**Kick-off: radio-driven carrier on rubber tracks**

Firms that build inspection, spraying and snow-clearing equipment keep asking us for a bare electric chassis for their own kit. We will offer a skid-steer robot chassis on two rubber tracks, about 100 a year.

**Work**
- Payload 120 kg, on a flat top area of at least 400 × 280 mm that customers drill themselves.
- 48 V supply, 2,000 W of drive power in all.
- At least 6 km/h on the level, and two hours' driving per charge.
- With full payload: climb, descend and hold on 30° ramps up to 10 m long.
- Forwards over a 100 mm kerb. At least 100 mm clear between the tracks when loaded.
- Stones of 20 mm must not jolt cameras: the running gear has to swallow them.
- Lawns and snow: mean ground pressure no more than 25 kPa when loaded.

**Limits, over everything that sticks out**
- Length 1,050 mm, width 850 mm (garden gates), height 450 mm.
- Own mass 140 kg, for a small trailer.

**Surroundings**
- Rain, snow, mud and track spray, but no wading. It may stand in full summer sun.

**Safety**
- A stop on the machine, a stop on the sender, and a stop when the radio link is lost. Each must cut the drive and hold the loaded machine on the ramp. It may run again only after someone deliberately restarts it.

**Service**
- Customers change a track in the field with hand tools.

**Cost**
- Works cost up to €4,500, bought parts included. At 100 a year there is little money for tooling.

Processes and suppliers are open.

## Design

**1. What 245 kg on a ramp asks for**

I take 125 kg of own mass plus 120 kg of payload, which weighs 2,400 N.
- Climbing 30° takes 1,200 N, plus about 170 N of rolling resistance (8% assumed). That is 685 N a side.
- If the machine balances on a sill, one pair of road wheels carries everything: 1,200 N a wheel.

**2. Track width before track length**

Road wheels 372 mm apart, first to last, on 150 mm tracks give 2,400 / (2 × 0.150 × 0.372) = 21.5 kPa. A 100 mm track would need 481 mm of contact, which uses up the whole length limit and scrubs harder in turns. I buy an endless aramid-corded track of 35 pitches with two rows of inner lugs.

**3. A raised nose for the kerb**

A 140 mm end wheel on the ground would have its centre 90 mm up, so a 100 mm kerb would meet it above centre. I lift the idler to 250 mm and put a 110 mm approach wheel below it, at 140 mm. The kerb's edge then meets track that leans 47° from level.

**4. Two motors that do not fit end to end**

Each motor with its brake is 225 mm long, so a pair across the hull needs 450 mm. The hull is 342 mm wide inside, and only 434 mm at the brief's width limit. Staggering the motors would need a different chain stage on each side. So they lie lengthwise on worm reducers of 7.5:1, a standard size that also suits the cost aim.

**5. A chain stage for ground clearance**

The drive wheel's axle is 92 mm above the floor. A reducer on that axle would hang to 92 − 60 = 32 mm. A 1:1 chain lifts the reducer's shaft to 178 mm, and the whole reducer stays above the belly.
- Chain: 08B, 17 teeth to 17. At peak it pulls 60 N m / 34.6 mm = 1,740 N.
- An acetal shoe in slots takes up wear. The case has a full back plate against mud.

**6. Torque at each drive wheel**

The track's cords run at a radius of 67 mm.

| Case | Needed | Available |
|---|---|---|
| Climb 30° | 685 N × 0.067 m = 46 N m | 30 rated, 60 peak |
| Turn on the spot (estimate) | 37 N m | 30 rated, 60 peak |
| Hold on 30° | 600 N × 0.067 m = 40 N m | 8 × 7.5 = 60 N m, brake |

- Rated torque is 4.8 × 7.5 × 0.87 × 0.97 = 30 N m. Ramps and turns are therefore short-time work.
- So fast a worm does not lock itself, hence a spring-applied brake on each motor.
- Speed is 267 rpm × 2π × 0.067 m, or 6.7 km/h.
- The drive wheel is an aluminium drum between the lug rows, with seven pins on each face to push the lugs. Its 25 mm axle runs in two 6205 bearings.

**7. Six sprung wheels**

Rigid wheels would lift the machine over every stone. Each side gets three swing arms with coil-over dampers.
- A wheel rises 28 mm to its bump stop. Full payload uses about 4 mm of that.
- The 82 N/mm spring gives about 1,230 N at the wheel there, just above the sill case.
- The first arm leads and the others trail.
- Road wheels are 40 mm wide and run between lug rows 44 mm apart, so they also guide the track.

**8. Track tension that follows the arms**

A bolted idler would let the track go slack as the arms rise. Instead the idler's axle slides in frame slots, pushed by a recoil spring: 20 N/mm × 24 mm = about 480 N. A nut sets it, and an open spanner reaches the nut from outside. Under the drive's pull the spring's seat lands on a solid bar.

**9. A light hull between two bench-built units**

- The hull is 2 mm steel. Making it 3 mm would add about 9 kg, most of the mass margin. Five folded ribs stiffen the top plate for about 2 kg. With the payload on two ribs, 590 × 322 / 4 = 47,500 N mm, or about 73 MPa in each.
- Three 30 × 4 mm cross tubes carry the track units. Even if one took a whole side, 1,200 N × 102 mm gives 65 MPa at the hull wall.
- Each unit is two 4 mm plates, 80 mm apart. Pins stand in them on spigots, so that their end screws carry no shear.

**10. Battery, air and the stop loop**

- The 48 V, 30 Ah battery stands in the nose. On a deck above the motors, even on its side, it would reach 446 mm before any strap or cover.
- Driver, contactor, fuses and converter sit on an aluminium deck over the motors.
- A fan draws air through slots under the visor. A tray below the hatch vents leads rain aft, and the floor has drain holes.
- Stop button, off button and the receiver's fail-safe relay are in one loop. Any of them opens the contactor and drops both brakes, until start is pressed.
- Battery leads are 10 mm², motor leads 4 mm². All cables stay in the hull, and none crosses a moving joint of the running gear.

**11. Making a hundred a year without moulds**

- *Hull, covers, frame and side plates:* laser-cut mild steel, folded or welded where needed, powder-coated. Bearing and clamping seats are masked.
- *Wheels:* turned from acetal rod. Five wheel types at 200 to 600 a year do not justify five moulds.
- *Axles and pins:* turned C45, nickel-plated. Plain sleeves are free-cutting steel, zinc-plated.
- *Drive wheels and bearing housings:* turned aluminium, anodised. The drive wheels' pins are milled.
- *Bought:* tracks, motors, brakes, reducers, chains, sprockets, dampers, bearings and all electrics but the interface board.

**12. Order of assembly**

1. Weld and coat the hull; set its rivet nuts.
2. Bolt in the gear motors and push in the drive shafts. Fit deck and battery, wire up, test the stop loop, and close the covers.
3. Build each track unit on the bench, from the inner plate outward.
4. Slide the units over the drive shafts and screw them to the cross tubes.
5. With the idler back, hook the track over the drive wheel and swing it in at the nose. Fit the outer wheels and tension it.
6. Fit side plates, sprockets, chains and chain covers.

To change a track, take off chain cover, chain, sprockets, side plate and outer wheels, then repeat from step 5.

**13. Check against the brief**

| Target | Verdict |
|---|---|
| 120 kg on 400 × 280 mm | Area met: 450 × 312 mm is free between the screw rows, with no ready hole pattern. Load to be tested: the ribs stop 14 mm short of the screws, and from there only 2 mm plate and the walls' flanges carry it |
| 48 V, 2,000 W | Met |
| 6 km/h | Met: 6.7 |
| Two hours' driving | To be tested: 1,440 Wh at an estimated 500 W |
| Climb and hold on 30° | Met on torque; motor heat and the tracks' grip to be tested |
| Descend 30° | Missed for some loads, see below |
| 100 mm kerb | To be tested |
| 100 mm clearance | Met: about 108 at the hull's heel, with the rear road wheels pushed up 4 mm by the load |
| 20 mm stones | To be tested: 24 of wheel travel is left when loaded, but the springs still lift the hull in part; their rate and the damping have to be worked out for the cameras first |
| 25 kPa | Met: 21.5 mean |
| 1,050 × 850 × 450 mm | Met: 940 × 758 × 393; 952 long with the idler fully forward |
| 140 kg | Met: 125 |
| Rain, mud, sun | To be tested |
| Stops and restart | Provided, but a stop can tip the loaded machine, see below; to be tested |
| Track change | To be tested: the idler frees about 36 mm, and fitting takes about 17 |
| €4,500 | Not costed; standard drives, flat sheet and no moulds serve it, but parts list and working hours must be priced before release |

Two ways to tip that I don't accept:
- **Nose-down stability.** By estimate the machine stands to 31° with the load low and on the rear of the top plate. With the load 100 mm higher it is 27°, and with the load in the plate's middle 23°. Such loads must back down steeper ramps, but safety can't hang on the driver's memory. The first road wheels and the track's nose must move forward, into the 1,050 − 952 = 98 mm of free length; how far has to be worked out for all three loads, with a margin over 30°, and turns will scrub harder. A load both high and in the middle is worse than any of the three, so customers must be told how high its centre of mass may lie there.
- **Tipping in a stop.** If the tracks grip, both brakes pull 2 × 60 N m / 0.067 m = 1,790 N. Against 2,400 N of weight that tips like a 37° slope, even on the level. The stop loop needs a short delay in which contactor and driver stay on and the motors slow the machine, before the power is cut and the brakes drop; its length has to be worked out and tested, also nose-down on 30°.

A trade-off I accept:
- **Kerbs in reverse.** The tail's axle is only 92 mm up, so 100 mm kerbs are for forward travel.

Open points, not yet in the model that follows:
- Chain cases: they stand out beyond the tracks' sides, about 40 mm above the floor at their lowest when loaded, and can strike stones beside the track. A chain broken that way also parts the track from its brake, so the cases need a guard.
- Nose-down stability: holds up release.
- Tipping in a stop: holds up release.

design.py (build123d, millimetres) builds the pieces and their assembly, and ends with product, the parts list, where each made piece names the folder of its shop programs. Its other words: bodies: what moves as one, the first standing still; joins: how the copies of a body hold; joints: a tree, each at 0 in the pose drawn; stops: copies that meet at the end of a range; loops: pins that close a linkage; couples: gears, screws, belts and cables; followers: pushed along until they touch; springs: their two ends; cables: drawn only; order: each copy with the way it comes from, and how far; show: about six seconds of the product at work; bends: pressed aside as the other moves; carries: the load of its use; yearly: how many are made in a year; spec: the ratings, loads, sizes and flows of such a product; drives: what moves each axis; tools: tool points with their payload. Part 1 of 3:

FILE: design.py
"""Skid-steer robot chassis on two rubber tracks: 48 V, 2 x 1,000 W, 125 kg, 120 kg of payload. The nose points to -x."""

import math
from collections import defaultdict

from build123d import *


# ---------------------------------------------------------------- hull
SHEET = 2  # hull and covers; also their inside bend radius
BELLY_Z = 115  # clearance under the hull
PROFILE = [(-404, 353), (48, 389), (340, 317), (426, 241), (400, BELLY_Z)]  # the covers' outside, from nose to heel
CHIN = (-324, BELLY_Z)  # where the nose wall meets the floor
TOP, HATCH, TAIL, REAR = range(4)  # the facets of the profile
HULL_Y = 173  # half the width over the side walls
SEAT = 1  # the covers stand on the heads of rivet nuts
COVER_Y = HULL_Y + SEAT + SHEET
SKIRT = 25
SEAM = 2  # gap between two covers
FLANGE = 24  # inward flanges of the side walls
FLANGE_ENDS = {TOP: (8, 2), HATCH: (4, 4), TAIL: (4, 10)}  # they stop short of the corners
REAR_LIP = 20
RAIL_W, RAIL_H, RAIL_DOWN = 34, 16, 12  # a gutter from wall to wall under the crest's seam
RAIL_Z, RAIL_DRAIN = PROFILE[1][1] - RAIL_DOWN - RAIL_H, 5  # it drains through the walls, behind the skirts
RIB_H, RIBS = 26, (30, 125, 220, 315, 410)  # channels that stiffen the top plate for the payload
VISOR = [(-28, 92), (-40, 0)]  # the top plate's point, ahead of the nose
SCREW_Y = 161  # rows of cover screws
FACE_SCREWS = {TOP: (17, 231, 444), HATCH: (32, 277), TAIL: (14, 96), REAR: ()}  # along each facet
SKIRT_SCREWS = {TOP: (33, 243), HATCH: (52,), TAIL: (53,), REAR: (46, 66, 108)}
SKIRT_SCREW_DOWN = 16
RIVET_HOLE = 7
TAPE_W, TAPE_T = 6, 1.5  # foam tape on the flanges, squeezed by a third; it keeps the tracks' spray out of the vented hull
DRAINS, DRAIN_D = [(x, y) for x in (-140, 380) for y in (-155, 155)], 8  # what gets in by vents and seams runs out here
CLEAR = {3: 3.4, 4: 4.5, 5: 5.5, 6: 6.6, 8: 9, 10: 11}  # clearance holes, ISO 273
PITCH = {3: 0.5, 4: 0.7, 5: 0.8, 6: 1, 8: 1.25, 10: 1.5, 12: 1.75}  # coarse threads

VENTS = [(87, 73), (135, 40), (176, 20)]  # chevrons in the hatch: point, half span
VENT_W, VENT_SWEEP = 18, 24
BACKING = [(80, 84), (150, 84), (236, 16)]  # half the outline of the perforated sheet
BACKING_SCREWS = [(96, 50), (96, -50), (224, 0)]
MESH_HOLE, MESH_PITCH, MESH_AT = 4, 16, 96
DRIP_SPAN, DRIP_Y, DRIP_LIP = (72, 246), 92, 9  # a tray under the vents leads rain aft, past the deck
DRIP_SPACER = (4.3, 8, 6)
DRIP_DOWN = 3 * SHEET + DRIP_SPACER[2]
INLETS, INLET_PITCH, INLET, INLET_DOWN = 12, 14, (50, 6), 55  # the fan draws its air through slots under the visor, along battery, driver and motors
HANDLE_D, HANDLE_SPAN, HANDLE_H, HANDLE_R, HANDLE_TAP = 10, 128, 35, 18, 10
HANDLE_AT, HANDLE_Y = 177, 117
HANDLE_WASHER = (5.3, 15, 1)  # ISO 7093: one is the foot of each leg, one lies under the hatch
START_AT, OFF_AT, BUTTON_HOLE = (85, -68), (85, 132), 16.2  # two low buttons in the tail panel
STOP_AT, STOP_HOLE = (42, 0), 22.3  # the rear panel's fittings; the stop is midway between the tracks, 180 from each
ISOLATOR_AT, ISOLATOR_HOLE = (56, -58), 22.3
CHARGE_AT, CHARGE_HOLE = (56, -108), 16.2
AERIAL_AT, AERIAL_HOLE = (56, -140), 6.5
FAN_AT, FAN_SIDE, FAN_DEEP, FAN_PITCH = (62, 70), 80, 25, 71.5
GRILLE_HOLE, GRILLE_RINGS = 8.5, [(11, 6), (22, 12), (33, 18)]  # radius and count

CROSS_TUBES = [(-144, 189), (-86, 251), (352, 152)]  # they carry the track units
TUBE_D, TUBE_WALL = 30, 4
PLUG_HEAD, PLUG_L = 6, 28
PLUG_SOCKET, PLUG_SOCKET_L = 14, 7  # the track unit's pilots stand in these

# ---------------------------------------------------------------- track units; v runs outward from a track's middle
TRACK_Y, TRACK_W = 275, 150
TRACK_PITCHES, CARCASS, TREAD = 35, 10, 10
CORD = 6  # the cords lie so far from the carcass's inside
BAR_FOOT, BAR_TOP, BAR_RAMP, BAR_END = 17, 10, 20, 2
BLOCK_FOOT, BLOCK_TOP = (36, 38), (28, 32)
LUG_V, LUG_H, LUG_FOOT, LUG_TOP = (22, 37), 18, 34, 22  # two rows of drive lugs
TRACK_IN = TREAD + CARCASS  # the lower run's inside, above the floor

IDLER, IDLER_D = (-363.5, 250), 140
APPROACH, APPROACH_D = (-280, 140), 110
ROAD_D = 100  # with the bump stops squeezed, the road wheels still clear the approach wheels' axle and the next arm's boss
CREST, CREST_D = (137, 288), 64
CARRIER = (-120, CREST[1])  # a roller between the lug rows bears and guides the upper run at half its span
DRIVE, DRUM_D = (405, 92), 122
RIM_W, GUIDE_W = 26, 40  # wheels at the track's edges; wheels between the lug rows
WHEEL_RIM, WHEEL_HUB, WHEEL_WEB = 8, 50, 8
IDLER_HOLES, ROAD_HOLES = (6, 28, 87), (6, 14, 67)  # count, diameter, circle
WHEEL_BEARING, DRIVE_BEARING = (15, 35, 11, 21.4), (25, 52, 15, 33.6)  # 6202-2RS and 6205-2RS: bore, outside, width, inner ring
WHEEL_SEAT, WHEEL_BORE = 34.8, 30  # acetal does not swell in the wet: it grips its bearings, also hot from the sun, and is shut in between them
JOURNAL = WHEEL_BEARING[0] - 0.01  # g6: the wheels slide off their axles
SLEEVE_D, SLEEVE_BORE, SPACER_L = 21, 15.1, 4

FRAME_V, FRAME_T = 40, 4  # two plates inside each track
FRAME_OUT = FRAME_V + FRAME_T
FRAME_TOP, FRAME_RIM = 306, 22
FRAME_BROW, FRAME_KNEE = (-324, 276), -170  # toward the nose its top falls away under the lugs
FRAME_BOSS = 44  # round the housings; the track passes 12 above
FRAME_WINDOWS = [
    [(-318, 206), (-285, 172), (-245, 148), (-175, 148), (-175, 206)],
    [(-306, 224), (-274, 224), (-274, 276), (-306, 276)],  # for the spanner on the tension nut
    [(-56, 150), (56, 150), (56, 228), (-56, 228)],
    [(10, 246), (76, 246), (76, 178), (108, 172), (108, 150), (182, 150), (182, 226), (116, 240), (105, 280), (10, 280)],
    [(-160, 212), (-110, 212), (-110, 264), (-160, 264)],
]
WINDOW_R = 8
RIM_V = FRAME_OUT + SPACER_L  # inner face of the wheels at the edges
NUT_V = RIM_V + RIM_W
AXLE_THREAD, AXLE_END = 12, NUT_V + 18
AXLE_WASHER = (13, 20, 2)  # ISO 7092; the nuts are tightened to 35 N m
JOURNAL_END = NUT_V - 1.5  # the thread runs out under the washer
PIVOT_D, RUNNING = 20, 0.05
WAIST_D, WAIST_V, WAIST_RAMP = 15, 23, 6  # the first road wheel rises close to the approach wheels' axle
FRAME_SPACER_D, FRAME_WASHER = 20, (10.5, 20, 2)  # ISO 7089
SPIGOT_L, SPIGOT_PLAY = 3.5, 0.2  # pivots, axles and pins stand in their plates on spigots
PIVOT_SPIGOT, AXLE_SPIGOT, PIN_SPIGOT = 15, 12, 10

PIVOT_Z, STATIONS = 147, [(-128, -1), (-80, 1), (84, 1)]  # x of each pivot, and its arm's way: the first leads, the others trail
ARM_T, ARM_V = 4, GUIDE_W / 2 + SPACER_L
FORK_V = ARM_V + 0.1  # axle and pin drop into the fork's slots with this play, which their screws draw shut
ARM_WHEEL = (80, TRACK_IN + ROAD_D / 2 - PIVOT_Z)  # from the pivot
ARM_EYE = (64, 0)
ARM_ROUNDS = (22, 14, 15)  # radii round pivot, eye and axle
SLOT_FLARE = 8  # the slots widen to their mouths from here
ARM_RANGE = (-3, 18)  # droop and bump; the bump stop's rubber gives up to 4 more
BOSS_D, BOSS_MID, BOSS_BORE, BOSS_L = 32, 35, 23, 76.4
BUSH_L, BUSH_FLANGE, BUSH_WALL = 11.5, 30, 1.5
DAMPER_L, DAMPER_LEAN = 115, 5  # eye to eye; from upright toward the pivot, so that its lever stays long
EYE_D, EYE_W, EYE_BORE = 21, 13, 14
EYE_SLEEVE_D, EYE_PLAY = 18, 0.2  # sleeves keep each eye in the middle of its pin
DAMPER_D, ROD_D, PISTON_D = 30, 10, 24  # the collar's core of 28.4 passes over the eye's 24.7
SPRING_SEAT, PISTON_AT, BARREL = 17, 59, (48, 104)  # from the lower eye
# 82 N/mm: a wheel bears 260 N as drawn, 450 at most with 120 kg on board, and 1,230 at its bump stop.
SPRING_WIRE, SPRING_D, SPRING_COILS, SPRING_FREE, SPRING_L = 7, 46, 5, 83, 79
KM6 = (45, 38, 7)  # the collar, DIN 981: outside, small face, height

TENSION_RANGE = (-11.5, 12)  # the nut sets the idler so far toward the nose; going back, the outer idler wheel meets the side plate
SET_BACK = 22  # with that wheel off for a change of track, the axle goes back so far and frees 36 of track
RECOIL_RANGE = (-2, 12)  # the recoil spring follows the suspension; under the drive's pull its seat stands on the bar
RECOIL_WIRE, RECOIL_D, RECOIL_COILS, RECOIL_FREE, RECOIL_L = 4, 32, 6, 72, 48  # 20 N/mm, 475 N: 280 N in the track
YOKE_T, YOKE_H, YOKE_BACK, YOKE_BACK_T = 4, 30, 29, 10
YOKE_V = FRAME_V - 0.25  # it slides between the frame plates
TENSION_THREAD, TENSION_NUT_X = 12, -284  # an open spanner reaches the nut through the gap between idler and side plate
SEAT_FLANGE, SEAT_T, SEAT_D, SEAT_TAIL, SEAT_L = 34, 4, 23, 18, 72  # the recoil spring's seat
TENSION_BAR, TENON = (10, 44), 24  # thickness and height; its tenons stand in the frame plates
TENSION_BAR_X = TENSION_NUT_X + SEAT_T + RECOIL_L + TENSION_BAR[0] / 2
AXLE_FLATS, FLAT_W = 17, 12  # the idler axle slides on these, and their shoulders keep it between the frame plates
FLAT_V = YOKE_V + FLAT_W / 2

SIDE_GAP, SIDE_T = 15, 3  # the white side plate
SIDE_V = FRAME_OUT + SIDE_GAP
SIDE_OUTLINE = [(-300, 308), (-300, 131), (-157, 113), (-118, 138), (40, 118), (50, 94), (80, 92), (103, 111), (262, 103),
                (350, 76), (392, 138), (322, 186), (316, 208), (147, 308)]
SIDE_BITES = [(-361, 246, 80), (-279, 141, 68), (*CREST, 41)]  # cut-outs round the wheels
SIDE_HOLES = [(-86, 251, 18), (-25, 211, 14), (-144, 189, 11), (75, 160, 30), (120, 177, 8), (116, 147, 8),
              (-141, 201, 3), (-130, 186, 3), (-146, 176, 3), (-108, 205, 4)]
SIDE_CHEVRONS = [(-204, 251, 9, 3), (-187, 251, 11, 3), (-165, 250, 13, 3.5), (-138, 250, 15, 3.5),
                 (62, 232, 14, 6), (81, 230, 14, 5), (98, 229, 14, 3.5)]  # point, half span, width
SIDE_SWEEP = 25
SIDE_STUDS = [(203, 182), (203, 142)]  # M8, under dome nuts
SIDE_POSTS = [(-159, 184), (-150, 296), (0, 296)]  # M5, on flush studs; the upper two, under the track's edge
SIDE_SLEEVE = (8.4, 16, SIDE_GAP)  # on the studs

# ---------------------------------------------------------------- drive
CHAIN_PITCH, CHAIN_LINKS, TEETH = 12.7, 42, 17  # ISO 606 08B-1
SPROCKET_PCD = CHAIN_PITCH / math.sin(math.pi / TEETH)
CHAIN_KINK = 6  # a shoe bends the lower strand in by this angle at each sprocket
KINK = math.radians(CHAIN_KINK)
CHAIN_C = ((CHAIN_LINKS - TEETH - TEETH * CHAIN_KINK / 180) * CHAIN_PITCH + SPROCKET_PCD * math.tan(KINK)) / (1 + 1 / math.cos(KINK))
CHAIN_RUN = CHAIN_C / CHAIN_PITCH  # pitches between the sprockets
CHAIN_FALL = 33  # the chain case falls toward the tail
SHAFT = (DRIVE[0] - CHAIN_C * math.cos(math.radians(CHAIN_FALL)), DRIVE[1] + CHAIN_C * math.sin(math.radians(CHAIN_FALL)))
ROLLER_D, CHAIN_INNER, CHAIN_PLATE, CHAIN_H, CHAIN_PIN, CHAIN_W = 8.51, 7.75, 1.6, 11.81, 4.45, 17
SPROCKET_OD, SPROCKET_T, SPROCKET_HUB, SPROCKET_L = 74.3, 7.2, 45, 25
SHAFT_D, COLLAR_D, RING_L = 25, 32, 3
AXLE_FLOAT, SHAFT_FLOAT = 0.5, 1.5  # the outer bearings locate axle and shaft; their inner shoulders stand free
KEY_W, KEY_H, KEY_DEEP, KEY_TOP = 8, 7, 4, 15.8  # DIN 6885
SPROCKET_KEY, DRUM_KEY, REDUCER_KEY = 20, 32, 50
BEARING_END = FRAME_OUT + DRIVE_BEARING[2]
HUB_V = BEARING_END + RING_L
SPROCKET_FACE = HUB_V + SPROCKET_L
CHAIN_V = SPROCKET_FACE - SPROCKET_T / 2
SPROCKET_KEY_V = HUB_V + SPROCKET_L / 2
SHAFT_END = SPROCKET_FACE - 0.5
SHAFT_START, REDUCER_KEY_V = -188, -154  # inside the reducer
END_WASHER_D, END_WASHER_T = 34, 6
SHAFT_TURN, DRUM_TURN = (90 - CHAIN_FALL - way * (CHAIN_RUN - 1) * 180 / TEETH for way in (1, -1))  # where the keys point, as the chain holds them
PINS, PIN_D, PIN_L, PIN_R, PIN_EDGE = 7, 16, 70, 50, 1  # the drive wheel's pins
HOUSING_D, HOUSING_END = 84, 68
HOUSING_PILOT, HOUSING_RELIEF = 58, 46
HOUSING_MOUTH = DRIVE_BEARING[1] + 0.02  # 52 H8 for the sealing cap; the bearing slides through it
HOUSING_LIP = COLLAR_D + 1  # a gap seal in front of the bearing's own
HOUSING_NOSE, HOUSING_CAP = 60, 7  # the outer housings reach into the chain case; a cap shuts the inner ones
CIRCLIP_T, CIRCLIP_GROOVE, CIRCLIP_SLOT = 2, 55, 2.15  # DIN 472 for a bore of 52
HOUSING_PCD, HOUSING_SCREWS, HOUSING_TAP = 72, 4, 15
HOUSING_SEAT = DRIVE_BEARING[1] - 0.02  # N7
CASE_END, CASE_SIDE, CASE_SHOULDER = 45, 52, 38  # the chain case: radii at its ends and sides, where it is widest
CASE_HOLES = (28, 25)
CASE_POST = CASE_RIM = 25
CASE_BACK_T = 3
CASE_SPACER = (5.3, 10, HOUSING_END - SIDE_V - SIDE_T)  # between side plate and the case's back
CASE_SCREWS, OIL_PLUGS = [(-29, 0), (29, 0)], [(0, -21), (0, 21)]  # only two stand on posts, far from the strands; the others shut oil holes
OIL_WASHER = (5.3, 10, 1)
CASE_FLOOR_V = HOUSING_END + CASE_BACK_T
CASE_V = CASE_FLOOR_V + CASE_POST
SHOE_L, SHOE_H, SHOE_R, SHOE_PITCH, SHOE_DOWN = 40, 16, 60, 20, 8.5  # the chain's shoe; its two screws lie so far under its crown
SHOE_SLEEVE, SHOE_PLATE = (5.3, 10, 20), (36, 15, 4)  # the screws clamp through sleeves into a tapped plate
SHOE_TRAVEL = 20  # it takes up 1.6% of wear
SHOE_Y = (CHAIN_C - CHAIN_PITCH) / 2 * math.tan(KINK) - SPROCKET_PCD / 2 / math.cos(KINK) - CHAIN_H / 2 - SHOE_DOWN
RIM_SEAM = 0.4

RATIO, MOTOR_RPM, MOTOR_NM = 7.5, 2000, 4.8
EFFICIENCY = 0.87 * 0.97  # worm and chain
REDUCER_W, REDUCER_HALF, REDUCER_UP, REDUCER_NOSE, WORM_UP = 85, 60, 84, 80, 50  # size 50 worm reducer
REDUCER_SHAFT, REDUCER_PILOT, REDUCER_PCD = 92, 70, 85
MOUNT_D, MOUNT_T, MOUNT_RECESS, MOUNT_BORE = 104, 16, 5, 35  # flange between reducer and wall
MOUNT_PILOT = 44  # its spigot stands in the wall
CAP_D, CAP_T = 100, 8  # over the hollow shaft's free end
SEAL = (COLLAR_D, 47, 7)  # the shaft's key passes through its lip
REDUCER_V = HULL_Y - SHEET - MOUNT_T - REDUCER_W / 2 - TRACK_Y
MOTOR_SIDE, MOTOR_L, MOTOR_FLANGE, MOTOR_PILOT, MOTOR_PCD, MOTOR_SHAFT = 110, 175, 12, 95, 130, 19
MOTOR_GLANDS = [(-141, 11), (-106, 6)]  # phase and sensor cables: place, diameter
BRAKE_D, BRAKE_L, BRAKE_PCD, BRAKE_BORE, BRAKE_DISC, BRAKE_PLATE, BRAKE_HUB = 103, 49.8, 90, 14, 7, 6, 30
BRAKE_FLANGE = 7  # the steel face that its disc is pressed on

# ---------------------------------------------------------------- battery and electrics
FLOOR_Z = BELLY_Z + SHEET
BATTERY, BATTERY_X = (155, 220, 205), -240
MAT_T, PAD_T, PAD_SQUEEZE = 2, 8, 2
BATTERY_Z = FLOOR_Z + SHEET + MAT_T
TRAY_Y, TRAY_LIP, STRAP_W, STRAP_STUD_Y = 146, 22, 40, 133
STRAP_T, STRAP_R, STRAP_HOLE = 3, 5, 7
PAD_Y = 84  # two pads are stuck on the battery's shoulders; the strap squeezes them close to its legs
STRAP_INSIDE = (BATTERY[1] / 2 + 0.5, MAT_T + BATTERY[2] + PAD_T - PAD_SQUEEZE)  # half its width, and its height
DECK_X, DECK_Y, DECK_T = (-135, 207), 145, 3
POST_AF, POST_L, POST_TAP = 13, 171, 16
POSTS = [(-45, -125), (-45, 125), (195, -20), (195, 20)]
DECK_Z = FLOOR_Z + POST_L + DECK_T
GROMMETS = [(50, 0, 50), (89, -30, 30), (89, 30, 30)]  # place and hole
BOXES = {  # what is screwed to the deck: middle, foot, body, screws
    "Motor driver": ((-60, 0), (130, 190), (130, 160, 50), [(x, y) for x in (-55, 55) for y in (-88, 88)]),
    "Fuse": ((-100, -122), (60, 44), (60, 22, 28), [(0, -16.5), (0, 16.5)]),
    "Contactor": ((130, -86), (46, 72), (46, 46, 56), [(0, -29.5), (0, 29.5)]),
    "Control fuse": ((180, -52), (24, 44), (16, 22, 20), [(0, -16.5), (0, 16.5)]),
    "Converter": ((48, 100), (64, 86), (64, 60, 30), [(0, -36.5), (0, 36.5)]),
}
BOX_FOOT = 4
CLINCH, BOARD_POST_HOLE = {4: (5.4, 7.9), 5: (6.4, 8.7)}, 4.2  # hole and body of self-clinching nuts; hole for M3 standoffs
RECEIVER, RECEIVER_AT = (45, 28, 16), (148, 8)
BOARD, BOARD_AT, BOARD_POST = (80, 90, 1.6), (152, 93), 9
BOARD_HOLES = [(x, y) for x in (-35, 35) for y in (-40, 40)]
SOCKETS = {"supply": (-30, 26), "driver": (-30, 4), "right brake": (-30, -20), "left brake": (-16, -37), "coil": (0, -37), "receiver": (20.5, -37),
           "stop": (31, -20), "start": (31, 0), "fan": (31, 22)}  # sockets on the board; only the two brakes' plugs fit one another's
BOARD_Z = DECK_Z + BOARD_POST
SADDLE_H, CLIP_H, CLIP_BORE, CLIP_FOOT = 29, 8, 8, 12  # cables are held so high above the deck or floor
SADDLES = [(40, -122), (185, -122), *[(200, BOARD_AT[1] + SOCKETS[name][1]) for name in ("stop", "start", "fan")]]
CLIPS = [*[(x, 0, FLOOR_Z) for x in (15, 130, 245)], (184, RECEIVER_AT[1], DECK_Z)]

UP = (Align.CENTER, Align.CENTER, Align.MIN)
DOWN = (Align.CENTER, Align.CENTER, Align.MAX)


# ================================================================ geometry
def polar(radius, angle, about=(0, 0)):
    return about[0] + radius * math.cos(math.radians(angle)), about[1] + radius * math.sin(math.radians(angle))


def heading(a, b):
    return math.degrees(math.atan2(b[1] - a[1], b[0] - a[0]))


def ring_of(circle, count, start=0):
    return [polar(circle / 2, start + k * 360 / count) for k in range(count)]


def moved_left(points, depths):
    """An open line of points, each stretch moved to its left by its depth."""
    ways = [heading(a, b) for a, b in zip(points, points[1:])]
    corners = []
    for point, way, after, depth, then in zip(points[1:], ways, ways[1:], depths, depths[1:]):
        turn = math.radians(after - way)
        corners.append(polar((depth * math.cos(turn) - then) / math.sin(turn), way, polar(depth, way + 90, point)))
    return [polar(depths[0], ways[0] + 90, points[0]), *corners, polar(depths[-1], ways[-1] + 90, points[-1])]


def folded(points, thick=SHEET, radius=SHEET):
    """The section of a sheet that is folded along the points and lies to their left."""
    other = moved_left(points, [thick] * (len(points) - 1))
    with BuildSketch() as section:
        Polygon(*points, *other[::-1], align=None)
        for a, b, c, across in zip(points, points[1:], points[2:], other[1:]):
            left = (heading(b, c) - heading(a, b)) % 360 < 180
            fillet(section.vertices().sort_by_distance((*b, 0))[0], radius + thick * left)
            fillet(section.vertices().sort_by_distance((*across, 0))[0], radius + thick * (not left))
    return section.sketch


def wraps(circles):
    """For a band drawn clockwise round circles (x, y, r): the angles at which it meets and leaves each."""
    leaves = [heading(a, b) + math.degrees(math.acos((a[2] - b[2]) / math.dist(a[:2], b[:2]))) for a, b in zip(circles, circles[1:] + circles[:1])]
    return [(leave + (meet - leave) % 360, leave) for meet, leave in zip(leaves[-1:] + leaves, leaves)]


def band(circles, more=0):
    """The area inside that band, grown by more."""
    arcs = [[polar(c[2] + more, angle, c) for angle in (meet, (meet + leave) / 2, leave)] for c, (meet, leave) in zip(circles, wraps(circles))][::-1]
    with BuildSketch() as area:
        with BuildLine():
            for arc, following in zip(arcs, arcs[1:] + arcs[:1]):
                ThreePointArc(*arc[::-1])
                Line(arc[0], following[2])
        make_face()
    return area.sketch


def chevron(span, width, sweep):
    """A slot like an arrowhead, its point at the origin and its arms swept back along +x."""
    tip = (span * math.tan(math.radians(sweep)), span)
    outer = [(tip[0], -span), (0, 0), tip]
    with BuildSketch() as slot:
        Polygon(*moved_left(outer, [-width] * 2), *outer[::-1], align=None)
        fillet(slot.vertices(), width / 7)
    return slot.sketch


def contour(start, steps, edge=0.5, inside=False):
    """(r, z) along a turned surface from z = start through steps (diameter, end, and a chamfer if it has its own), its outside corners chamfered."""
    way = -1 if inside else 1
    sizes = [None, *(d for d, *_ in steps), None]
    points = []
    for before, (d, end, *own), after in zip(sizes, steps, sizes[2:]):
        size = own[0] if own else edge
        for z, ahead, beside in ((start, 1, before), (end, -1, after)):
            if beside is not None and way * (d - beside) < 3 * size:
                points.append((d / 2, z))
            else:
                points += [(d / 2 - way * size, z), (d / 2, z + ahead * size)][::ahead]
        start = end
    return points


def turned(outside, bore=()):
    """Half the section of a turned piece about z, from its outer and inner contours."""
    bore = bore or [(0, outside[0][1]), (0, outside[-1][1])]
    with BuildSketch(Plane.XZ) as half:
        Polygon(*outside, *bore[::-1], align=None)
    return half.sketch


def drilled(*steps):
    """A blind hole that runs down from z = 0 through steps (diameter, depth) and ends in the drill's point."""
    points, top = [], 0
    for d, depth in steps:
        points, top = [(d / 2, -depth), (d / 2, -top), *points], depth
    with BuildPart() as hole:
        revolve(turned([(0, -top - 0.6 * points[0][0]), *points], [(0, 0)]), Axis.Z)
    return hole.part


def tapped(d, depth):
    """A blind tapped hole, drilled three pitches deeper."""
    return drilled((d, depth), (d - PITCH[d], depth + 3 * PITCH[d]))


def facet(k):
    """The outside of a cover: x runs along it toward the tail, y across, z outward."""
    x, z = polar(1, heading(PROFILE[k], PROFILE[k + 1]))
    return Plane((PROFILE[k][0], 0, PROFILE[k][1]), x_dir=(x, 0, z), z_dir=(-z, 0, x))


def facet_length(k):
    return math.dist(PROFILE[k], PROFILE[k + 1])


def mitre(k):
    """How far a skirt's end leans back for its depth at corner k of the profile."""
    if k in (0, len(PROFILE) - 1):
        return 0
    return math.tan(math.radians(heading(PROFILE[k - 1], PROFILE[k]) - heading(PROFILE[k], PROFILE[k + 1])) / 2)


def flange_span(k):
    return FLANGE_ENDS[k][0], facet_length(k) - FLANGE_ENDS[k][1]


def on_case(along, across):
    """A point given from the chain case's middle, in x and z."""
    return polar(across, 90 - CHAIN_FALL, polar(CHAIN_C / 2 + along, -CHAIN_FALL, SHAFT))


def on_arms(at):
    """A point of each arm, given from its pivot toward its wheel."""
    return [(x + way * at[0], PIVOT_Z + at[1]) for x, way in STATIONS]


DAMPER_TOP = polar(DAMPER_L, 90 + DAMPER_LEAN, ARM_EYE)
PIVOTS, ROAD_WHEELS, LOWER_EYES, UPPER_EYES = (on_arms(at) for at in ((0, 0), ARM_WHEEL, ARM_EYE, DAMPER_TOP))
TRACK_WHEELS = [(*DRIVE, DRUM_D / 2), (*ROAD_WHEELS[-1], ROAD_D / 2), (*ROAD_WHEELS[0], ROAD_D / 2), (*APPROACH, APPROACH_D / 2), (*IDLER, IDLER_D / 2), (*CREST, CREST_D / 2)]
CASE_ROUNDS = [(-CHAIN_C / 2, 0, CASE_END), (-CASE_SHOULDER, 0, CASE_SIDE), (CASE_SHOULDER, 0, CASE_SIDE),
               (CHAIN_C / 2, 0, CASE_END), (CASE_SHOULDER, 0, CASE_SIDE), (-CASE_SHOULDER, 0, CASE_SIDE)]


def damper_stroke(swing):
    """How far a damper is pushed in when its arm has swung up by that angle."""
    return DAMPER_L - math.dist(polar(ARM_EYE[0], swing), DAMPER_TOP)


def damper_tilt(swing):
    """How far it has then leant over."""
    return 90 + DAMPER_LEAN - heading(polar(ARM_EYE[0], swing), DAMPER_TOP)


def track_stations():
    """Where the bars and lugs stand on the track's cord line: x, z and the angle of the outward normal. The lugs fall between the drive pins."""
    rounds = [(x, z, r + CORD) for x, z, r in TRACK_WHEELS]
    angles = wraps(rounds)
    stretches = []
    for c, (meet, leave), following in zip(rounds, angles, rounds[1:] + rounds[:1]):
        stretches += [(math.radians(meet - leave) * c[2], c, meet, True), (math.dist(polar(c[2], leave, c), polar(following[2], leave, following)), c, leave, False)]
    pitch = sum(s[0] for s in stretches) / TRACK_PITCHES
    first = math.radians((angles[0][0] - DRUM_TURN + 180 / PINS) % (360 / PINS)) * rounds[0][2]
    stations = []
    for k in range(TRACK_PITCHES):
        rest = first + k * pitch
        for length, c, angle, curved in stretches:
            if 0 <= rest < length:
                normal = angle - math.degrees(rest / c[2]) * curved
                stations.append((*polar(rest * (not curved), normal - 90, polar(c[2], normal, c)), normal))
            rest -= length
    return stations


# ================================================================ hull
def make_hull_side_right():
    under, bend = SHEET + SEAT, 2 * SHEET
    outline = moved_left([CHIN, *PROFILE, CHIN], [0, *[-under - bend] * 3, -under, 0])[:-1]
    wall = Plane.XZ.offset(-HULL_Y)
    with BuildPart() as side:
        with BuildSketch(wall):
            Polygon(*outline[::-1], align=None)
            with Locations(*CROSS_TUBES):
                Circle(TUBE_D / 2 + 0.15, mode=Mode.SUBTRACT)
            with Locations((PROFILE[1][0], RAIL_Z + SHEET + RAIL_DRAIN / 2 + 0.3)):
                Circle(RAIL_DRAIN / 2, mode=Mode.SUBTRACT)
            with Locations(SHAFT):
                Circle(MOUNT_PILOT / 2, mode=Mode.SUBTRACT)
                with Locations(*ring_of(REDUCER_PCD, 4, 45)):
                    Circle(CLEAR[8] / 2, mode=Mode.SUBTRACT)
            spots = [facet(k).from_local_coords((s, 0, -SKIRT_SCREW_DOWN)) for k, row in SKIRT_SCREWS.items() for s in row]
            with Locations(*[(p.X, p.Z) for p in spots]):
                Circle(RIVET_HOLE / 2, mode=Mode.SUBTRACT)
        extrude(amount=SHEET)
        for k in FLANGE_ENDS:
            start, end = flange_span(k)
            section = folded([(HULL_Y, -under - 2 * bend), (HULL_Y, -under), (HULL_Y - FLANGE, -under)])
            extrude(facet(k).location * Plane.YZ.offset(start).location * section, end - start, dir=facet(k).x_dir)
            with Locations(*[facet(k).location * Pos(s, SCREW_Y, -under) for s in FACE_SCREWS[k]]):
                Cylinder(RIVET_HOLE / 2, 2 * SHEET, mode=Mode.SUBTRACT)
    return side.part


def make_hull_side_left():
    with BuildPart() as side:
        add(make_hull_side_right())
        mirror(about=Plane.XZ, mode=Mode.REPLACE)
    return side.part


def make_belly():
    """Nose wall, floor and rear lip in one sheet between the side walls."""
    under = SHEET + SEAT
    _, nose, *_, rump, heel, _ = moved_left([CHIN, *PROFILE, CHIN], [0, *[-under - 1] * 3, -under, 0])
    with BuildPart() as belly:
        extrude(Plane.XZ * folded([nose, CHIN, heel, polar(REAR_LIP, heading(heel, rump), heel)]), HULL_Y - SHEET, both=True)
        with Locations(*[(x, y, BELLY_Z) for x, y in [*POSTS, (BATTERY_X, -STRAP_STUD_Y), (BATTERY_X, STRAP_STUD_Y)]]):
            Cylinder(3, 2 * SHEET, mode=Mode.SUBTRACT)  # for M6 clinch studs
        with Locations(*[(x, y, BELLY_Z) for x, y in DRAINS]):
            Cylinder(DRAIN_D / 2, 2 * SHEET, mode=Mode.SUBTRACT)
        slope = heading(nose, CHIN)
        (x, z), (down_x, down_z) = polar(INLET_DOWN, slope, nose), polar(1, slope)
        with BuildSketch(Plane((x, 0, z), x_dir=(down_x, 0, down_z), z_dir=(-down_z, 0, down_x))):
            with GridLocations(1, INLET_PITCH, 1, INLETS):
                SlotOverall(*INLET)
        extrude(amount=2 * SHEET, both=True, mode=Mode.SUBTRACT)
    return belly.part


def channel(deep, half_length):
    half = RAIL_W / 2
    with BuildPart() as rail:
        extrude(Plane.XZ * folded([(half, -deep), (half, 0), (-half, 0), (-half, -deep)]), half_length, both=True)
    return rail.part


def make_crest_rail():
    return channel(RAIL_H, HULL_Y - SHEET)


def make_top_rib():
    return channel(RIB_H, HULL_Y - FLANGE - 2)


TUBE_L = 2 * (TRACK_Y - FRAME_OUT - PLUG_HEAD)


def make_cross_tube():
    with BuildPart() as tube:
        Cylinder(TUBE_D / 2, TUBE_L)
        Cylinder(TUBE_D / 2 - TUBE_WALL, TUBE_L, mode=Mode.SUBTRACT)
    return tube.part


TUBE_PLUG = contour(-PLUG_L, [(TUBE_D - 2 * TUBE_WALL - 0.3, -PLUG_HEAD), (TUBE_D, 0)])


def make_tube_plug():
    with BuildPart() as plug:
        revolve(turned(TUBE_PLUG), Axis.Z)
        Cylinder(5, 2 * PLUG_L, mode=Mode.SUBTRACT)  # M10
        add(drilled((PLUG_SOCKET, PLUG_SOCKET_L)), mode=Mode.SUBTRACT)
    return plug.part


def cover(k):
    """A cover with its two skirts and screw holes; its outside lies on z = 0."""
    bend = 2 * SHEET
    back = [SEAM / 2 * bool(m) + bend * m for m in (mitre(k), mitre(k + 1))]
    start, end = back[0], facet_length(k) - back[1]
    with BuildPart() as panel:
        extrude(Plane.YZ.offset(start) * folded([(COVER_Y, -SKIRT), (COVER_Y, 0), (-COVER_Y, 0), (-COVER_Y, -SKIRT)]), end - start, dir=(1, 0, 0))
        for x, lean in ((start, mitre(k)), (end, -mitre(k + 1))):
            if lean:
                with BuildSketch(Plane.XZ):
                    Polygon((x, -bend), (x, -SKIRT), (x + lean * (SKIRT - bend), -SKIRT), align=None)
                extrude(amount=COVER_Y, both=True, mode=Mode.SUBTRACT)
        if FACE_SCREWS[k]:
            with Locations(*[(s, y) for s in FACE_SCREWS[k] for y in (-SCREW_Y, SCREW_Y)]):
                Hole(CLEAR[5] / 2, SHEET)
        with BuildSketch(Plane.XZ):
            with Locations(*[(s, -SKIRT_SCREW_DOWN) for s in SKIRT_SCREWS[k]]):
                Circle(CLEAR[5] / 2)
        extrude(amount=COVER_Y, both=True, mode=Mode.SUBTRACT)
    return panel.part


def make_top_plate():
    edge = [(0, COVER_Y - 2 * SHEET), *VISOR]
    with BuildPart() as plate:
        add(cover(TOP))
        with BuildSketch():
            Polygon(*edge, *[(s, -y) for s, y in edge[-2::-1]], align=None)
        extrude(amount=-SHEET)
    return plate.part


HANDLE_FEET = [(HANDLE_AT + s * HANDLE_SPAN / 2, y) for y in (-HANDLE_Y, HANDLE_Y) for s in (-1, 1)]


def make_hatch():
    with BuildPart() as hatch:
        add(cover(HATCH))
        for point, span in VENTS:
            extrude(Pos(point, 0) * chevron(span, VENT_W, VENT_SWEEP), SHEET, both=True, mode=Mode.SUBTRACT)
        with Locations(*HANDLE_FEET):
            Hole(CLEAR[5] / 2, SHEET)
        with Locations(*BACKING_SCREWS):
            Hole(CLEAR[4] / 2, SHEET)
    return hatch.part


def make_tail_panel():
    with BuildPart() as panel:
        add(cover(TAIL))
        with Locations(START_AT, OFF_AT):
            Hole(BUTTON_HOLE / 2, SHEET)
    return panel.part


def make_rear_panel():
    with BuildPart() as panel:
        add(cover(REAR))
        with BuildSketch():
            for at, hole in ((STOP_AT, STOP_HOLE), (ISOLATOR_AT, ISOLATOR_HOLE), (CHARGE_AT, CHARGE_HOLE), (AERIAL_AT, AERIAL_HOLE)):
                with Locations(at):
                    Circle(hole / 2)
            with Locations(FAN_AT):
                with GridLocations(FAN_PITCH, FAN_PITCH, 2, 2):
                    Circle(CLEAR[4] / 2)
                for radius, count in GRILLE_RINGS:
                    with PolarLocations(radius, count):
                        Circle(GRILLE_HOLE / 2)
        extrude(amount=-SHEET, mode=Mode.SUBTRACT)
    return panel.part


def make_vent_backing():
    margin = MESH_PITCH / 2
    (_, wide), (corner, _), (last, narrow) = BACKING
    mesh = [(MESH_AT + i * MESH_PITCH, j * MESH_PITCH) for i in range(7) for j in range(-4, 5)]
    mesh = [(s, y) for s, y in mesh if abs(y) + margin < wide - (wide - narrow) * (s - corner) / (last - corner) and min(math.dist((s, y), p) for p in BACKING_SCREWS) > margin]
    with BuildPart() as backing:
        with BuildSketch() as blank:
            Polygon(*[(s, -y) for s, y in BACKING], *BACKING[::-1], align=None)
            fillet(blank.vertices(), 5)
            with Locations(*mesh):
                Circle(MESH_HOLE / 2, mode=Mode.SUBTRACT)
            with Locations(*BACKING_SCREWS):
                Circle(CLEAR[4] / 2, mode=Mode.SUBTRACT)
        extrude(amount=SHEET)
    return backing.part


def make_drip_tray():
    start, end = DRIP_SPAN
    with BuildPart() as tray:
        extrude(Plane.YZ.offset(start) * folded([(-DRIP_Y, DRIP_LIP), (-DRIP_Y, 0), (DRIP_Y, 0), (DRIP_Y, DRIP_LIP)]), end - start, dir=(1, 0, 0))
        with Locations(*BACKING_SCREWS):
            Cylinder(CLEAR[4] / 2, 2 * SHEET, mode=Mode.SUBTRACT)
    return tray.part


def make_handle():
    half, top = HANDLE_SPAN / 2, HANDLE_H - HANDLE_D / 2
    with BuildPart() as handle:
        with BuildLine(Plane.XZ) as bow:
            FilletPolyline((-half, 0), (-half, top), (half, top), (half, 0), radius=HANDLE_R)
        with BuildSketch():
            with Locations((-half, 0)):
                Circle(HANDLE_D / 2)
        sweep(path=bow.line)
        with Locations(*[Location((x, 0, 0), (180, 0, 0)) for x in (-half, half)]):
            add(tapped(5, HANDLE_TAP), mode=Mode.SUBTRACT)
    return handle.part


# ================================================================ track units
def make_track():
    """Endless rubber track with aramid cords, as it lies on its wheels; the piece's y is up."""
    half, foot, root = TRACK_W / 2, CARCASS - CORD, -1
    with BuildPart() as pitch:  # one bar with its block and two lugs; x points outward
        with BuildSketch():
            Polygon((root, -BAR_FOOT / 2), (foot, -BAR_FOOT / 2), (foot + TREAD, -BAR_TOP / 2), (foot + TREAD, BAR_TOP / 2), (foot, BAR_FOOT / 2), (root, BAR_FOOT / 2), align=None)
        extrude(amount=half, both=True)
        for z in (-1, 1):
            with BuildSketch(Plane.XZ):
                Polygon((foot + BAR_END, z * half), (foot + TREAD, z * (half - BAR_RAMP)), (foot + TREAD, z * half), align=None)
            extrude(amount=BAR_FOOT, both=True, mode=Mode.SUBTRACT)
        with BuildSketch(Plane.YZ.offset(root)):
            Rectangle(*[a + (a - b) * (foot - root) / TREAD for a, b in zip(BLOCK_FOOT, BLOCK_TOP)])
        with BuildSketch(Plane.YZ.offset(foot + TREAD)):
            Rectangle(*BLOCK_TOP)
        loft(ruled=True)
        for z in (-LUG_V[1], LUG_V[0]):
            with BuildSketch(Plane.XY.offset(z)):
                Polygon((1 - CORD, LUG_FOOT / 2), (-CORD - LUG_H, LUG_TOP / 2), (-CORD - LUG_H, -LUG_TOP / 2), (1 - CORD, -LUG_FOOT / 2), align=None)
            extrude(amount=LUG_V[1] - LUG_V[0])
    with BuildPart() as track:
        extrude(band(TRACK_WHEELS, CARCASS), half, both=True)
        extrude(band(TRACK_WHEELS), half, both=True, mode=Mode.SUBTRACT)
        with Locations(*[Location((x, z, 0), angle) for x, z, angle in track_stations()]):
            add(pitch.part)
        split(bisect_by=Plane.ZX)  # the floor flattens the bars that meet it aslant
    return track.part


def idler_slot():
    """For the idler axle's flats to slide in."""
    length = TENSION_RANGE[1] + SET_BACK
    with BuildSketch() as slot:
        with Locations((IDLER[0] + SET_BACK - length / 2, IDLER[1])):
            SlotCenterToCenter(length, SLEEVE_D)
            Rectangle(length + SLEEVE_D + 1, AXLE_FLATS + 0.3, mode=Mode.INTERSECT)
    return slot.sketch


def make_frame_plate():
    top = FRAME_TOP - FRAME_RIM
    corners = [PIVOTS[-1], APPROACH, (IDLER[0] - TENSION_RANGE[1], IDLER[1]), FRAME_BROW, (FRAME_KNEE, top), (CREST[0], top)]
    with BuildPart() as plate:
        extrude(band([*[(*at, FRAME_RIM) for at in corners], (*SHAFT, FRAME_BOSS)]), FRAME_T / 2, both=True)
        extrude(band([(*SHAFT, FRAME_BOSS), (*DRIVE, FRAME_BOSS + 3)]), FRAME_T / 2, both=True)
        with BuildSketch() as cuts:
            for window in FRAME_WINDOWS:
                Polygon(*window, align=None)
            fillet(cuts.vertices(), WINDOW_R)
            add(idler_slot())
            with Locations((TENSION_BAR_X, IDLER[1])):
                Rectangle(TENSION_BAR[0] + 0.3, TENON + 0.3)
            for places, d in (([APPROACH, CREST], WHEEL_BEARING[0] + 0.3), (PIVOTS, PIVOT_SPIGOT), (CROSS_TUBES, PLUG_SOCKET), ([CARRIER, *UPPER_EYES], AXLE_SPIGOT),
                              (SIDE_STUDS, CLEAR[8]), (SIDE_POSTS, 5)):
                with Locations(*places):
                    Circle(d / 2)
            with Locations(SHAFT, DRIVE):
                Circle(HOUSING_PILOT / 2 + 0.15)
                with Locations(*ring_of(HOUSING_PCD, HOUSING_SCREWS)):
                    Circle(CLEAR[6] / 2)
        extrude(amount=FRAME_T, both=True, mode=Mode.SUBTRACT)
    return plate.part


def shoe_slots(width):
    """For the screws of the chain's shoe, from the chain case's middle."""
    with BuildSketch() as slots:
        with Locations((0, SHOE_Y + SHOE_TRAVEL / 2 - 0.5)):
            with GridLocations(SHOE_PITCH, 1, 2, 1):
                SlotCenterToCenter(SHOE_TRAVEL + 1, width, rotation=90)
    return slots.sketch


CASE_POSTS = [on_case(*at) for at in CASE_SCREWS]


def make_side_plate():
    with BuildPart() as plate:
        with BuildSketch() as blank:
            Polygon(*SIDE_OUTLINE, align=None)
            for x, z, r in [*SIDE_BITES, (*SHAFT, HOUSING_D / 2 + 1), (*DRIVE, HOUSING_D / 2 + 1)]:
                with Locations((x, z)):
                    Circle(r, mode=Mode.SUBTRACT)
            fillet(blank.face().outer_wire().vertices().filter_by(lambda v: v.X < DRIVE[0] - 90), 2)
            for x, z, d in [*SIDE_HOLES, *[(*at, CLEAR[8]) for at in SIDE_STUDS], *[(*at, CLEAR[5]) for at in SIDE_POSTS + CASE_POSTS]]:
                with Locations((x, z)):
                    Circle(d / 2, mode=Mode.SUBTRACT)
            with Locations(Location(on_case(0, 0), -CHAIN_FALL)):
                add(shoe_slots(7), mode=Mode.SUBTRACT)  # behind the chain case
        extrude(amount=SIDE_T / 2, both=True)
        for x, z, span, width in SIDE_CHEVRONS:
            extrude(Pos(x, z) * chevron(span, width, SIDE_SWEEP), SIDE_T, both=True, mode=Mode.SUBTRACT)
    return plate.part


def wheel_contours(d, width):
    half, seat = width / 2, WHEEL_BEARING[2]
    return contour(-half, [(d, half)], 1.5), contour(-half, [(WHEEL_SEAT, seat - half), (WHEEL_BORE, half - seat), (WHEEL_SEAT, half)], inside=True)


def wheel(d, width, dished=True, holes=None):
    """An acetal wheel with a bearing seat in each face."""
    with BuildPart() as disc:
        revolve(turned(*wheel_contours(d, width)), Axis.Z)
        if dished:
            with BuildSketch(Plane.XY.offset(WHEEL_WEB / 2), Plane.XY.offset(-WHEEL_WEB / 2 - width)):
                Circle(d / 2 - WHEEL_RIM)
                Circle(WHEEL_HUB / 2, mode=Mode.SUBTRACT)
            extrude(amount=width, mode=Mode.SUBTRACT)
        if holes:
            with PolarLocations(holes[2] / 2, holes[0]):
                Cylinder(holes[1] / 2, width, mode=Mode.SUBTRACT)
    return disc.part


def make_idler_wheel():
    return wheel(IDLER_D, RIM_W, holes=IDLER_HOLES)


def make_approach_wheel():
    return wheel(APPROACH_D, RIM_W)


def make_road_wheel():
    return wheel(ROAD_D, GUIDE_W, holes=ROAD_HOLES)


def make_crest_roller():
    return wheel(CREST_D, RIM_W, dished=False)


def make_carrier_roller():
    return wheel(CREST_D, GUIDE_W, dished=False)


def axle_contour(d, half):
    """An axle with a middle of that size, bearing journals, and M12 ends."""
    return contour(-AXLE_END, [(AXLE_THREAD, -JOURNAL_END, 1), (JOURNAL, -half), (d, half), (JOURNAL, JOURNAL_END), (AXLE_THREAD, AXLE_END, 1)], 0.4)


def spigoted(spigot, *steps):
    """A pin of those steps (diameter, end), with a spigot for that hole beyond each shoulder."""
    half, d = steps[-1][1], spigot - SPIGOT_PLAY
    return contour(-half - SPIGOT_L, [(d, -half, 0.5), *steps, (d, half + SPIGOT_L, 0.5)], 0.3)


GUIDE_SHOULDER = GUIDE_W / 2 - WHEEL_BEARING[2]
WHEEL_AXLE = axle_contour(PIVOT_D, FRAME_V)
WAIST = [(PIVOT_D / 2, -WAIST_V - WAIST_RAMP), (WAIST_D / 2, -WAIST_V), (WAIST_D / 2, WAIST_V), (PIVOT_D / 2, WAIST_V + WAIST_RAMP)]
IDLER_AXLE = axle_contour(SLEEVE_D, RIM_V)
ROAD_AXLE, CARRIER_AXLE = (spigoted(AXLE_SPIGOT, (JOURNAL, -GUIDE_SHOULDER), (SLEEVE_D, GUIDE_SHOULDER), (JOURNAL, half)) for half in (ARM_V, FRAME_V))
PIVOT = spigoted(PIVOT_SPIGOT, (PIVOT_D - RUNNING, FRAME_V))
UPPER_PIN, LOWER_PIN = spigoted(AXLE_SPIGOT, (EYE_BORE - RUNNING, FRAME_V)), spigoted(PIN_SPIGOT, (EYE_BORE - RUNNING, ARM_V))  # the dampers' eyes turn on them
END_TAP, PIN_TAP = 18, 14  # depth of the threads in the ends of pins and shafts


def make_wheel_axle():
    with BuildPart() as axle:
        revolve(turned(sorted(WHEEL_AXLE + WAIST, key=lambda point: point[1])), Axis.Z)
    return axle.part


def make_idler_axle():
    with BuildPart() as axle:
        revolve(turned(IDLER_AXLE), Axis.Z)
        with Locations(*[(0, y * AXLE_FLATS, z * FLAT_V) for y in (-1, 1) for z in (-1, 1)]):
            Box(AXLE_FLATS, AXLE_FLATS, FLAT_W, mode=Mode.SUBTRACT)
    return axle.part


def tapped_pin(outside, thread, depth):
    """It stands between two plates, and a screw holds each end."""
    half = outside[-1][1]
    with BuildPart() as pin:
        revolve(turned(outside), Axis.Z)
        with Locations(Pos(0, 0, half), Rot(180, 0, 0) * Pos(0, 0, half)):
            add(tapped(thread, depth), mode=Mode.SUBTRACT)
    return pin.part


def make_road_axle():
    return tapped_pin(ROAD_AXLE, 8, END_TAP)


def make_carrier_axle():
    return tapped_pin(CARRIER_AXLE, 8, END_TAP)


def make_pivot():
    return tapped_pin(PIVOT, 10, END_TAP)


def make_upper_damper_pin():
    """It is shut in between the frame plates."""
    return sleeve((UPPER_PIN, ()))


def make_lower_damper_pin():
    return tapped_pin(LOWER_PIN, 6, PIN_TAP)


def sleeve_contours(d, bore, length):
    return contour(0, [(d, length)], 0.3), contour(0, [(bore, length)], 0.3, inside=True)


WHEEL_SPACER = sleeve_contours(SLEEVE_D, SLEEVE_BORE, SPACER_L)
CARRIER_SLEEVE = sleeve_contours(SLEEVE_D, SLEEVE_BORE, FRAME_V - GUIDE_W / 2)
PILOT_D, PILOT_END = PLUG_SOCKET - SPIGOT_PLAY, 1 - FRAME_OUT - PLUG_SOCKET_L  # the inner spigot goes on through its plate into the tube plug
FRAME_SPACER = (contour(PILOT_END, [(PILOT_D, -FRAME_V, 0.6), (FRAME_SPACER_D, FRAME_V), (PILOT_D, FRAME_V + SPIGOT_L)]),
                contour(PILOT_END, [(FRAME_WASHER[0], FRAME_V + SPIGOT_L)], 0.3, inside=True))
RECOIL_SEAT = (contour(0, [(SEAT_FLANGE, SEAT_T), (SEAT_D, SEAT_T + RECOIL_L + RECOIL_RANGE[0]), (SEAT_TAIL - 0.3, SEAT_L)]),
               contour(0, [(TENSION_THREAD + 0.2, SEAT_L)], inside=True))
DRUM_SLEEVE = sleeve_contours(COLLAR_D, SHAFT_D + 0.1, FRAME_OUT - GUIDE_W / 2)
SPROCKET_RING = sleeve_contours(COLLAR_D, SHAFT_D + 0.1, RING_L)
END_WASHER = sleeve_contours(END_WASHER_D, 8.5, END_WASHER_T)

UPPER_SLEEVE, LOWER_SLEEVE = (sleeve_contours(EYE_SLEEVE_D, EYE_BORE + 0.1, half - (EYE_W + EYE_PLAY) / 2) for half in (FRAME_V, ARM_V))
ARM_BOSS = contour(-BOSS_L / 2, [(BOSS_D, -FORK_V), (BOSS_MID, FORK_V), (BOSS_D, BOSS_L / 2)]), contour(-BOSS_L / 2, [(BOSS_BORE, BOSS_L / 2)], inside=True)


def sleeve(contours):
    with BuildPart() as part:
        revolve(turned(*contours), Axis.Z)
    return part.part


def make_wheel_spacer():
    return sleeve(WHEEL_SPACER)


def make_carrier_sleeve():
    return sleeve(CARRIER_SLEEVE)


def make_spring_seat():
    return sleeve(RECOIL_SEAT)


def make_frame_spacer():
    return sleeve(FRAME_SPACER)


def make_drum_sleeve():
    return sleeve(DRUM_SLEEVE)


def make_sprocket_ring():
    return sleeve(SPROCKET_RING)


def make_end_washer():
    return sleeve(END_WASHER)


def make_lower_eye_spacer():
    return sleeve(LOWER_SLEEVE)


def make_upper_eye_spacer():
    return sleeve(UPPER_SLEEVE)


def make_arm_boss():
    return sleeve(ARM_BOSS)


def make_arm_plate():
    """Axle and damper pin drop into slots, and their loads hold them at the closed ends."""
    with BuildPart() as plate:
        extrude(band([(*at, r) for at, r in zip(((0, 0), ARM_EYE, ARM_WHEEL), ARM_ROUNDS)]), ARM_T / 2, both=True)
        Cylinder(BOSS_D / 2 + 0.15, ARM_T, mode=Mode.SUBTRACT)
        for at, width, turn in ((ARM_EYE, PIN_SPIGOT, 90), (ARM_WHEEL, AXLE_SPIGOT, -90)):
            side = [(0, width / 2), (SLOT_FLARE, width / 2), (3 * SLOT_FLARE, width / 2 + SLOT_FLARE / 2)]
            with BuildSketch(Location(at, turn)):
                Circle(width / 2)
                Polygon(*[(x, -y) for x, y in side], *side[::-1], align=None)
            extrude(amount=ARM_T, both=True, mode=Mode.SUBTRACT)
    return plate.part


def make_spring():
    return make_ring(SPRING_D - 2 * SPRING_WIRE, SPRING_D, SPRING_L)


def make_recoil_spring():
    return make_ring(RECOIL_D - 2 * RECOIL_WIRE, RECOIL_D, RECOIL_L)


def make_yoke_cheek():
    """The idler axle goes through its eye."""
    with BuildPart() as cheek:
        with BuildSketch():
            Circle(YOKE_H / 2)
            Rectangle(YOKE_BACK, YOKE_H, align=(Align.MIN, Align.CENTER))
            Circle(SLEEVE_D / 2 + 0.15, mode=Mode.SUBTRACT)
        extrude(amount=YOKE_T / 2, both=True)
    return cheek.part


def make_yoke_back():
    with BuildPart() as back:
        Box(YOKE_H, 2 * (YOKE_V - YOKE_T), YOKE_BACK_T, align=DOWN)
        Cylinder(TENSION_THREAD / 2, YOKE_BACK_T, align=DOWN, mode=Mode.SUBTRACT)  # M12
    return back.part


def make_tension_bar():
    thick, high = TENSION_BAR
    with BuildPart() as bar:
        with BuildSketch() as blank:
            Rectangle(high, 2 * FRAME_V)
            Rectangle(TENON, 2 * FRAME_OUT)
            chamfer([*blank.vertices().group_by(Axis.Y)[0], *blank.vertices().group_by(Axis.Y)[-1]], 1)
            Circle(SEAT_TAIL / 2, mode=Mode.SUBTRACT)
        extrude(amount=thick / 2, both=True)
    return bar.part


# ================================================================ drive
DRIVE_SHAFT = contour(SHAFT_START, [(SHAFT_D, REDUCER_V + REDUCER_SHAFT / 2 + SHAFT_FLOAT), (COLLAR_D, FRAME_OUT, 0.5), (SHAFT_D, SHAFT_END)], 1)
DRIVE_AXLE = contour(-BEARING_END, [(SHAFT_D, AXLE_FLOAT - FRAME_OUT), (COLLAR_D, -GUIDE_W / 2, 0.5), (SHAFT_D, SHAFT_END)], 1)
SHAFT_KEYS = [(REDUCER_KEY_V, REDUCER_KEY), (SPROCKET_KEY_V, SPROCKET_KEY)]
AXLE_KEYS = [(0, DRUM_KEY), (SPROCKET_KEY_V, SPROCKET_KEY)]
DRUM = contour(-GUIDE_W / 2, [(DRUM_D, GUIDE_W / 2)], 1), contour(-GUIDE_W / 2, [(SHAFT_D, GUIDE_W / 2)], inside=True)
HOUSING = (contour(FRAME_V, [(HOUSING_PILOT, FRAME_OUT), (HOUSING_D, HOUSING_END), (HOUSING_NOSE, CASE_FLOOR_V)]),
           contour(FRAME_V, [(HOUSING_LIP, FRAME_OUT - 1), (HOUSING_RELIEF, FRAME_OUT), (HOUSING_SEAT, BEARING_END + 1)], inside=True)[:-1]
           + contour(BEARING_END + 1, [(HOUSING_MOUTH, CASE_FLOOR_V)], inside=True)[1:])
MOUNT = (contour(0, [(MOUNT_D, MOUNT_T), (MOUNT_PILOT - SPIGOT_PLAY, MOUNT_T + SHEET)]),
         contour(0, [(REDUCER_PILOT, MOUNT_RECESS), (SEAL[1], MOUNT_RECESS + SEAL[2] + 1), (MOUNT_BORE, MOUNT_T + SHEET)], inside=True))


def keyed_shaft(outside, keys):
    with BuildPart() as shaft:
        revolve(turned(outside), Axis.Z)
        for v, length in keys:
            with BuildSketch(Plane.YZ.offset(SHAFT_D / 2 - KEY_DEEP)):
                with Locations((0, v)):
                    SlotOverall(length, KEY_W, rotation=90)
            extrude(amount=KEY_H, mode=Mode.SUBTRACT)
        with Locations((0, 0, SHAFT_END)):
            add(tapped(8, END_TAP), mode=Mode.SUBTRACT)
    return shaft.part


def make_drive_shaft():
    return keyed_shaft(DRIVE_SHAFT, SHAFT_KEYS)


def make_drive_axle():
    return keyed_shaft(DRIVE_AXLE, AXLE_KEYS)


def keyed_bore(d=SHAFT_D, width=KEY_W, top=KEY_TOP):
    with BuildSketch() as bore:
        Circle(d / 2)
        Rectangle(top, width, align=(Align.MIN, Align.CENTER))
    return bore.sketch


def make_drive_wheel():
    """Its drum runs between the track's rows of lugs, and the pins on both faces drive them."""
    with BuildPart() as drum:
        revolve(turned(*DRUM), Axis.Z)
        extrude(keyed_bore(), GUIDE_W, both=True, mode=Mode.SUBTRACT)
        with PolarLocations(PIN_R, PINS):
            add(sleeve((contour(-PIN_L / 2, [(PIN_D, PIN_L / 2)], PIN_EDGE), ())))
    return drum.part


def make_bearing_housing():
    """Its bearing lies between a lip and a circlip."""
    with BuildPart() as housing:
        revolve(turned(*HOUSING), Axis.Z)
        with Locations((0, 0, BEARING_END)):
            Cylinder(CIRCLIP_GROOVE / 2, CIRCLIP_SLOT, align=UP, mode=Mode.SUBTRACT)
        with Locations(*[Location((x, y, FRAME_OUT), (180, 0, 0)) for x, y in ring_of(HOUSING_PCD, HOUSING_SCREWS)]):
            add(tapped(6, HOUSING_TAP), mode=Mode.SUBTRACT)
    return housing.part


def make_reducer_flange():
    with BuildPart() as flange:
        revolve(turned(*MOUNT), Axis.Z)
        with Locations(*ring_of(REDUCER_PCD, 4, 45)):
            Cylinder(CLEAR[8] / 2, MOUNT_T, align=UP, mode=Mode.SUBTRACT)
    return flange.part


def make_case_face():
    with BuildPart() as face:
        extrude(band(CASE_ROUNDS), SHEET, dir=(0, 0, 1))
        for x, d in zip((-CHAIN_C / 2, CHAIN_C / 2), CASE_HOLES):
            with Locations((x, 0)):
                Cylinder(d / 2, SHEET, align=UP, mode=Mode.SUBTRACT)
        with Locations(*CASE_SCREWS):
            Cylinder(CLEAR[5] / 2, SHEET, align=UP, mode=Mode.SUBTRACT)
        with Locations(*OIL_PLUGS):
            Cylinder(CLINCH[5][0] / 2, SHEET, align=UP, mode=Mode.SUBTRACT)
    return face.part


def make_case_back():
    """It sits on the noses of both housings and shuts the case against mud."""
    with BuildPart() as back:
        with BuildSketch():
            add(band(CASE_ROUNDS))
            with GridLocations(CHAIN_C, 1, 2, 1):
                Circle(HOUSING_NOSE / 2 + 0.25, mode=Mode.SUBTRACT)
            with Locations(*CASE_SCREWS):
                Circle(CLEAR[5] / 2, mode=Mode.SUBTRACT)
            add(shoe_slots(CLEAR[5]), mode=Mode.SUBTRACT)
        extrude(amount=CASE_BACK_T / 2, both=True)
    return back.part


def make_chain_shoe():
    """Its screws lie on the x axis; the link plates slide over its crown."""
    with BuildPart() as shoe:
        with BuildSketch():
            with Locations((0, SHOE_DOWN - SHOE_R)):
                Circle(SHOE_R)
            with Locations((0, SHOE_DOWN - SHOE_H)):
                Rectangle(SHOE_L, SHOE_H + 1, align=(Align.CENTER, Align.MIN), mode=Mode.INTERSECT)
            with GridLocations(SHOE_PITCH, 1, 2, 1):
                Circle(SHOE_SLEEVE[1] / 2 + 0.05, mode=Mode.SUBTRACT)
        extrude(amount=SHOE_SLEEVE[2] / 2, both=True)
    return shoe.part


def make_shoe_plate():
    with BuildPart() as plate:
        Box(*SHOE_PLATE)
        with GridLocations(SHOE_PITCH, 1, 2, 1):
            Cylinder(2.5, SHOE_PLATE[2], mode=Mode.SUBTRACT)  # M5
    return plate.part


def make_case_rim():
    with BuildPart() as rim:
        extrude(band(CASE_ROUNDS), CASE_RIM, dir=(0, 0, -1))
        extrude(band(CASE_ROUNDS, -SHEET), CASE_RIM, dir=(0, 0, -1), mode=Mode.SUBTRACT)
        with Locations((0, -CASE_SIDE)):
            Box(RIM_SEAM, 4 * SHEET, 2 * CASE_RIM, mode=Mode.SUBTRACT)  # welded seam
    return rim.part
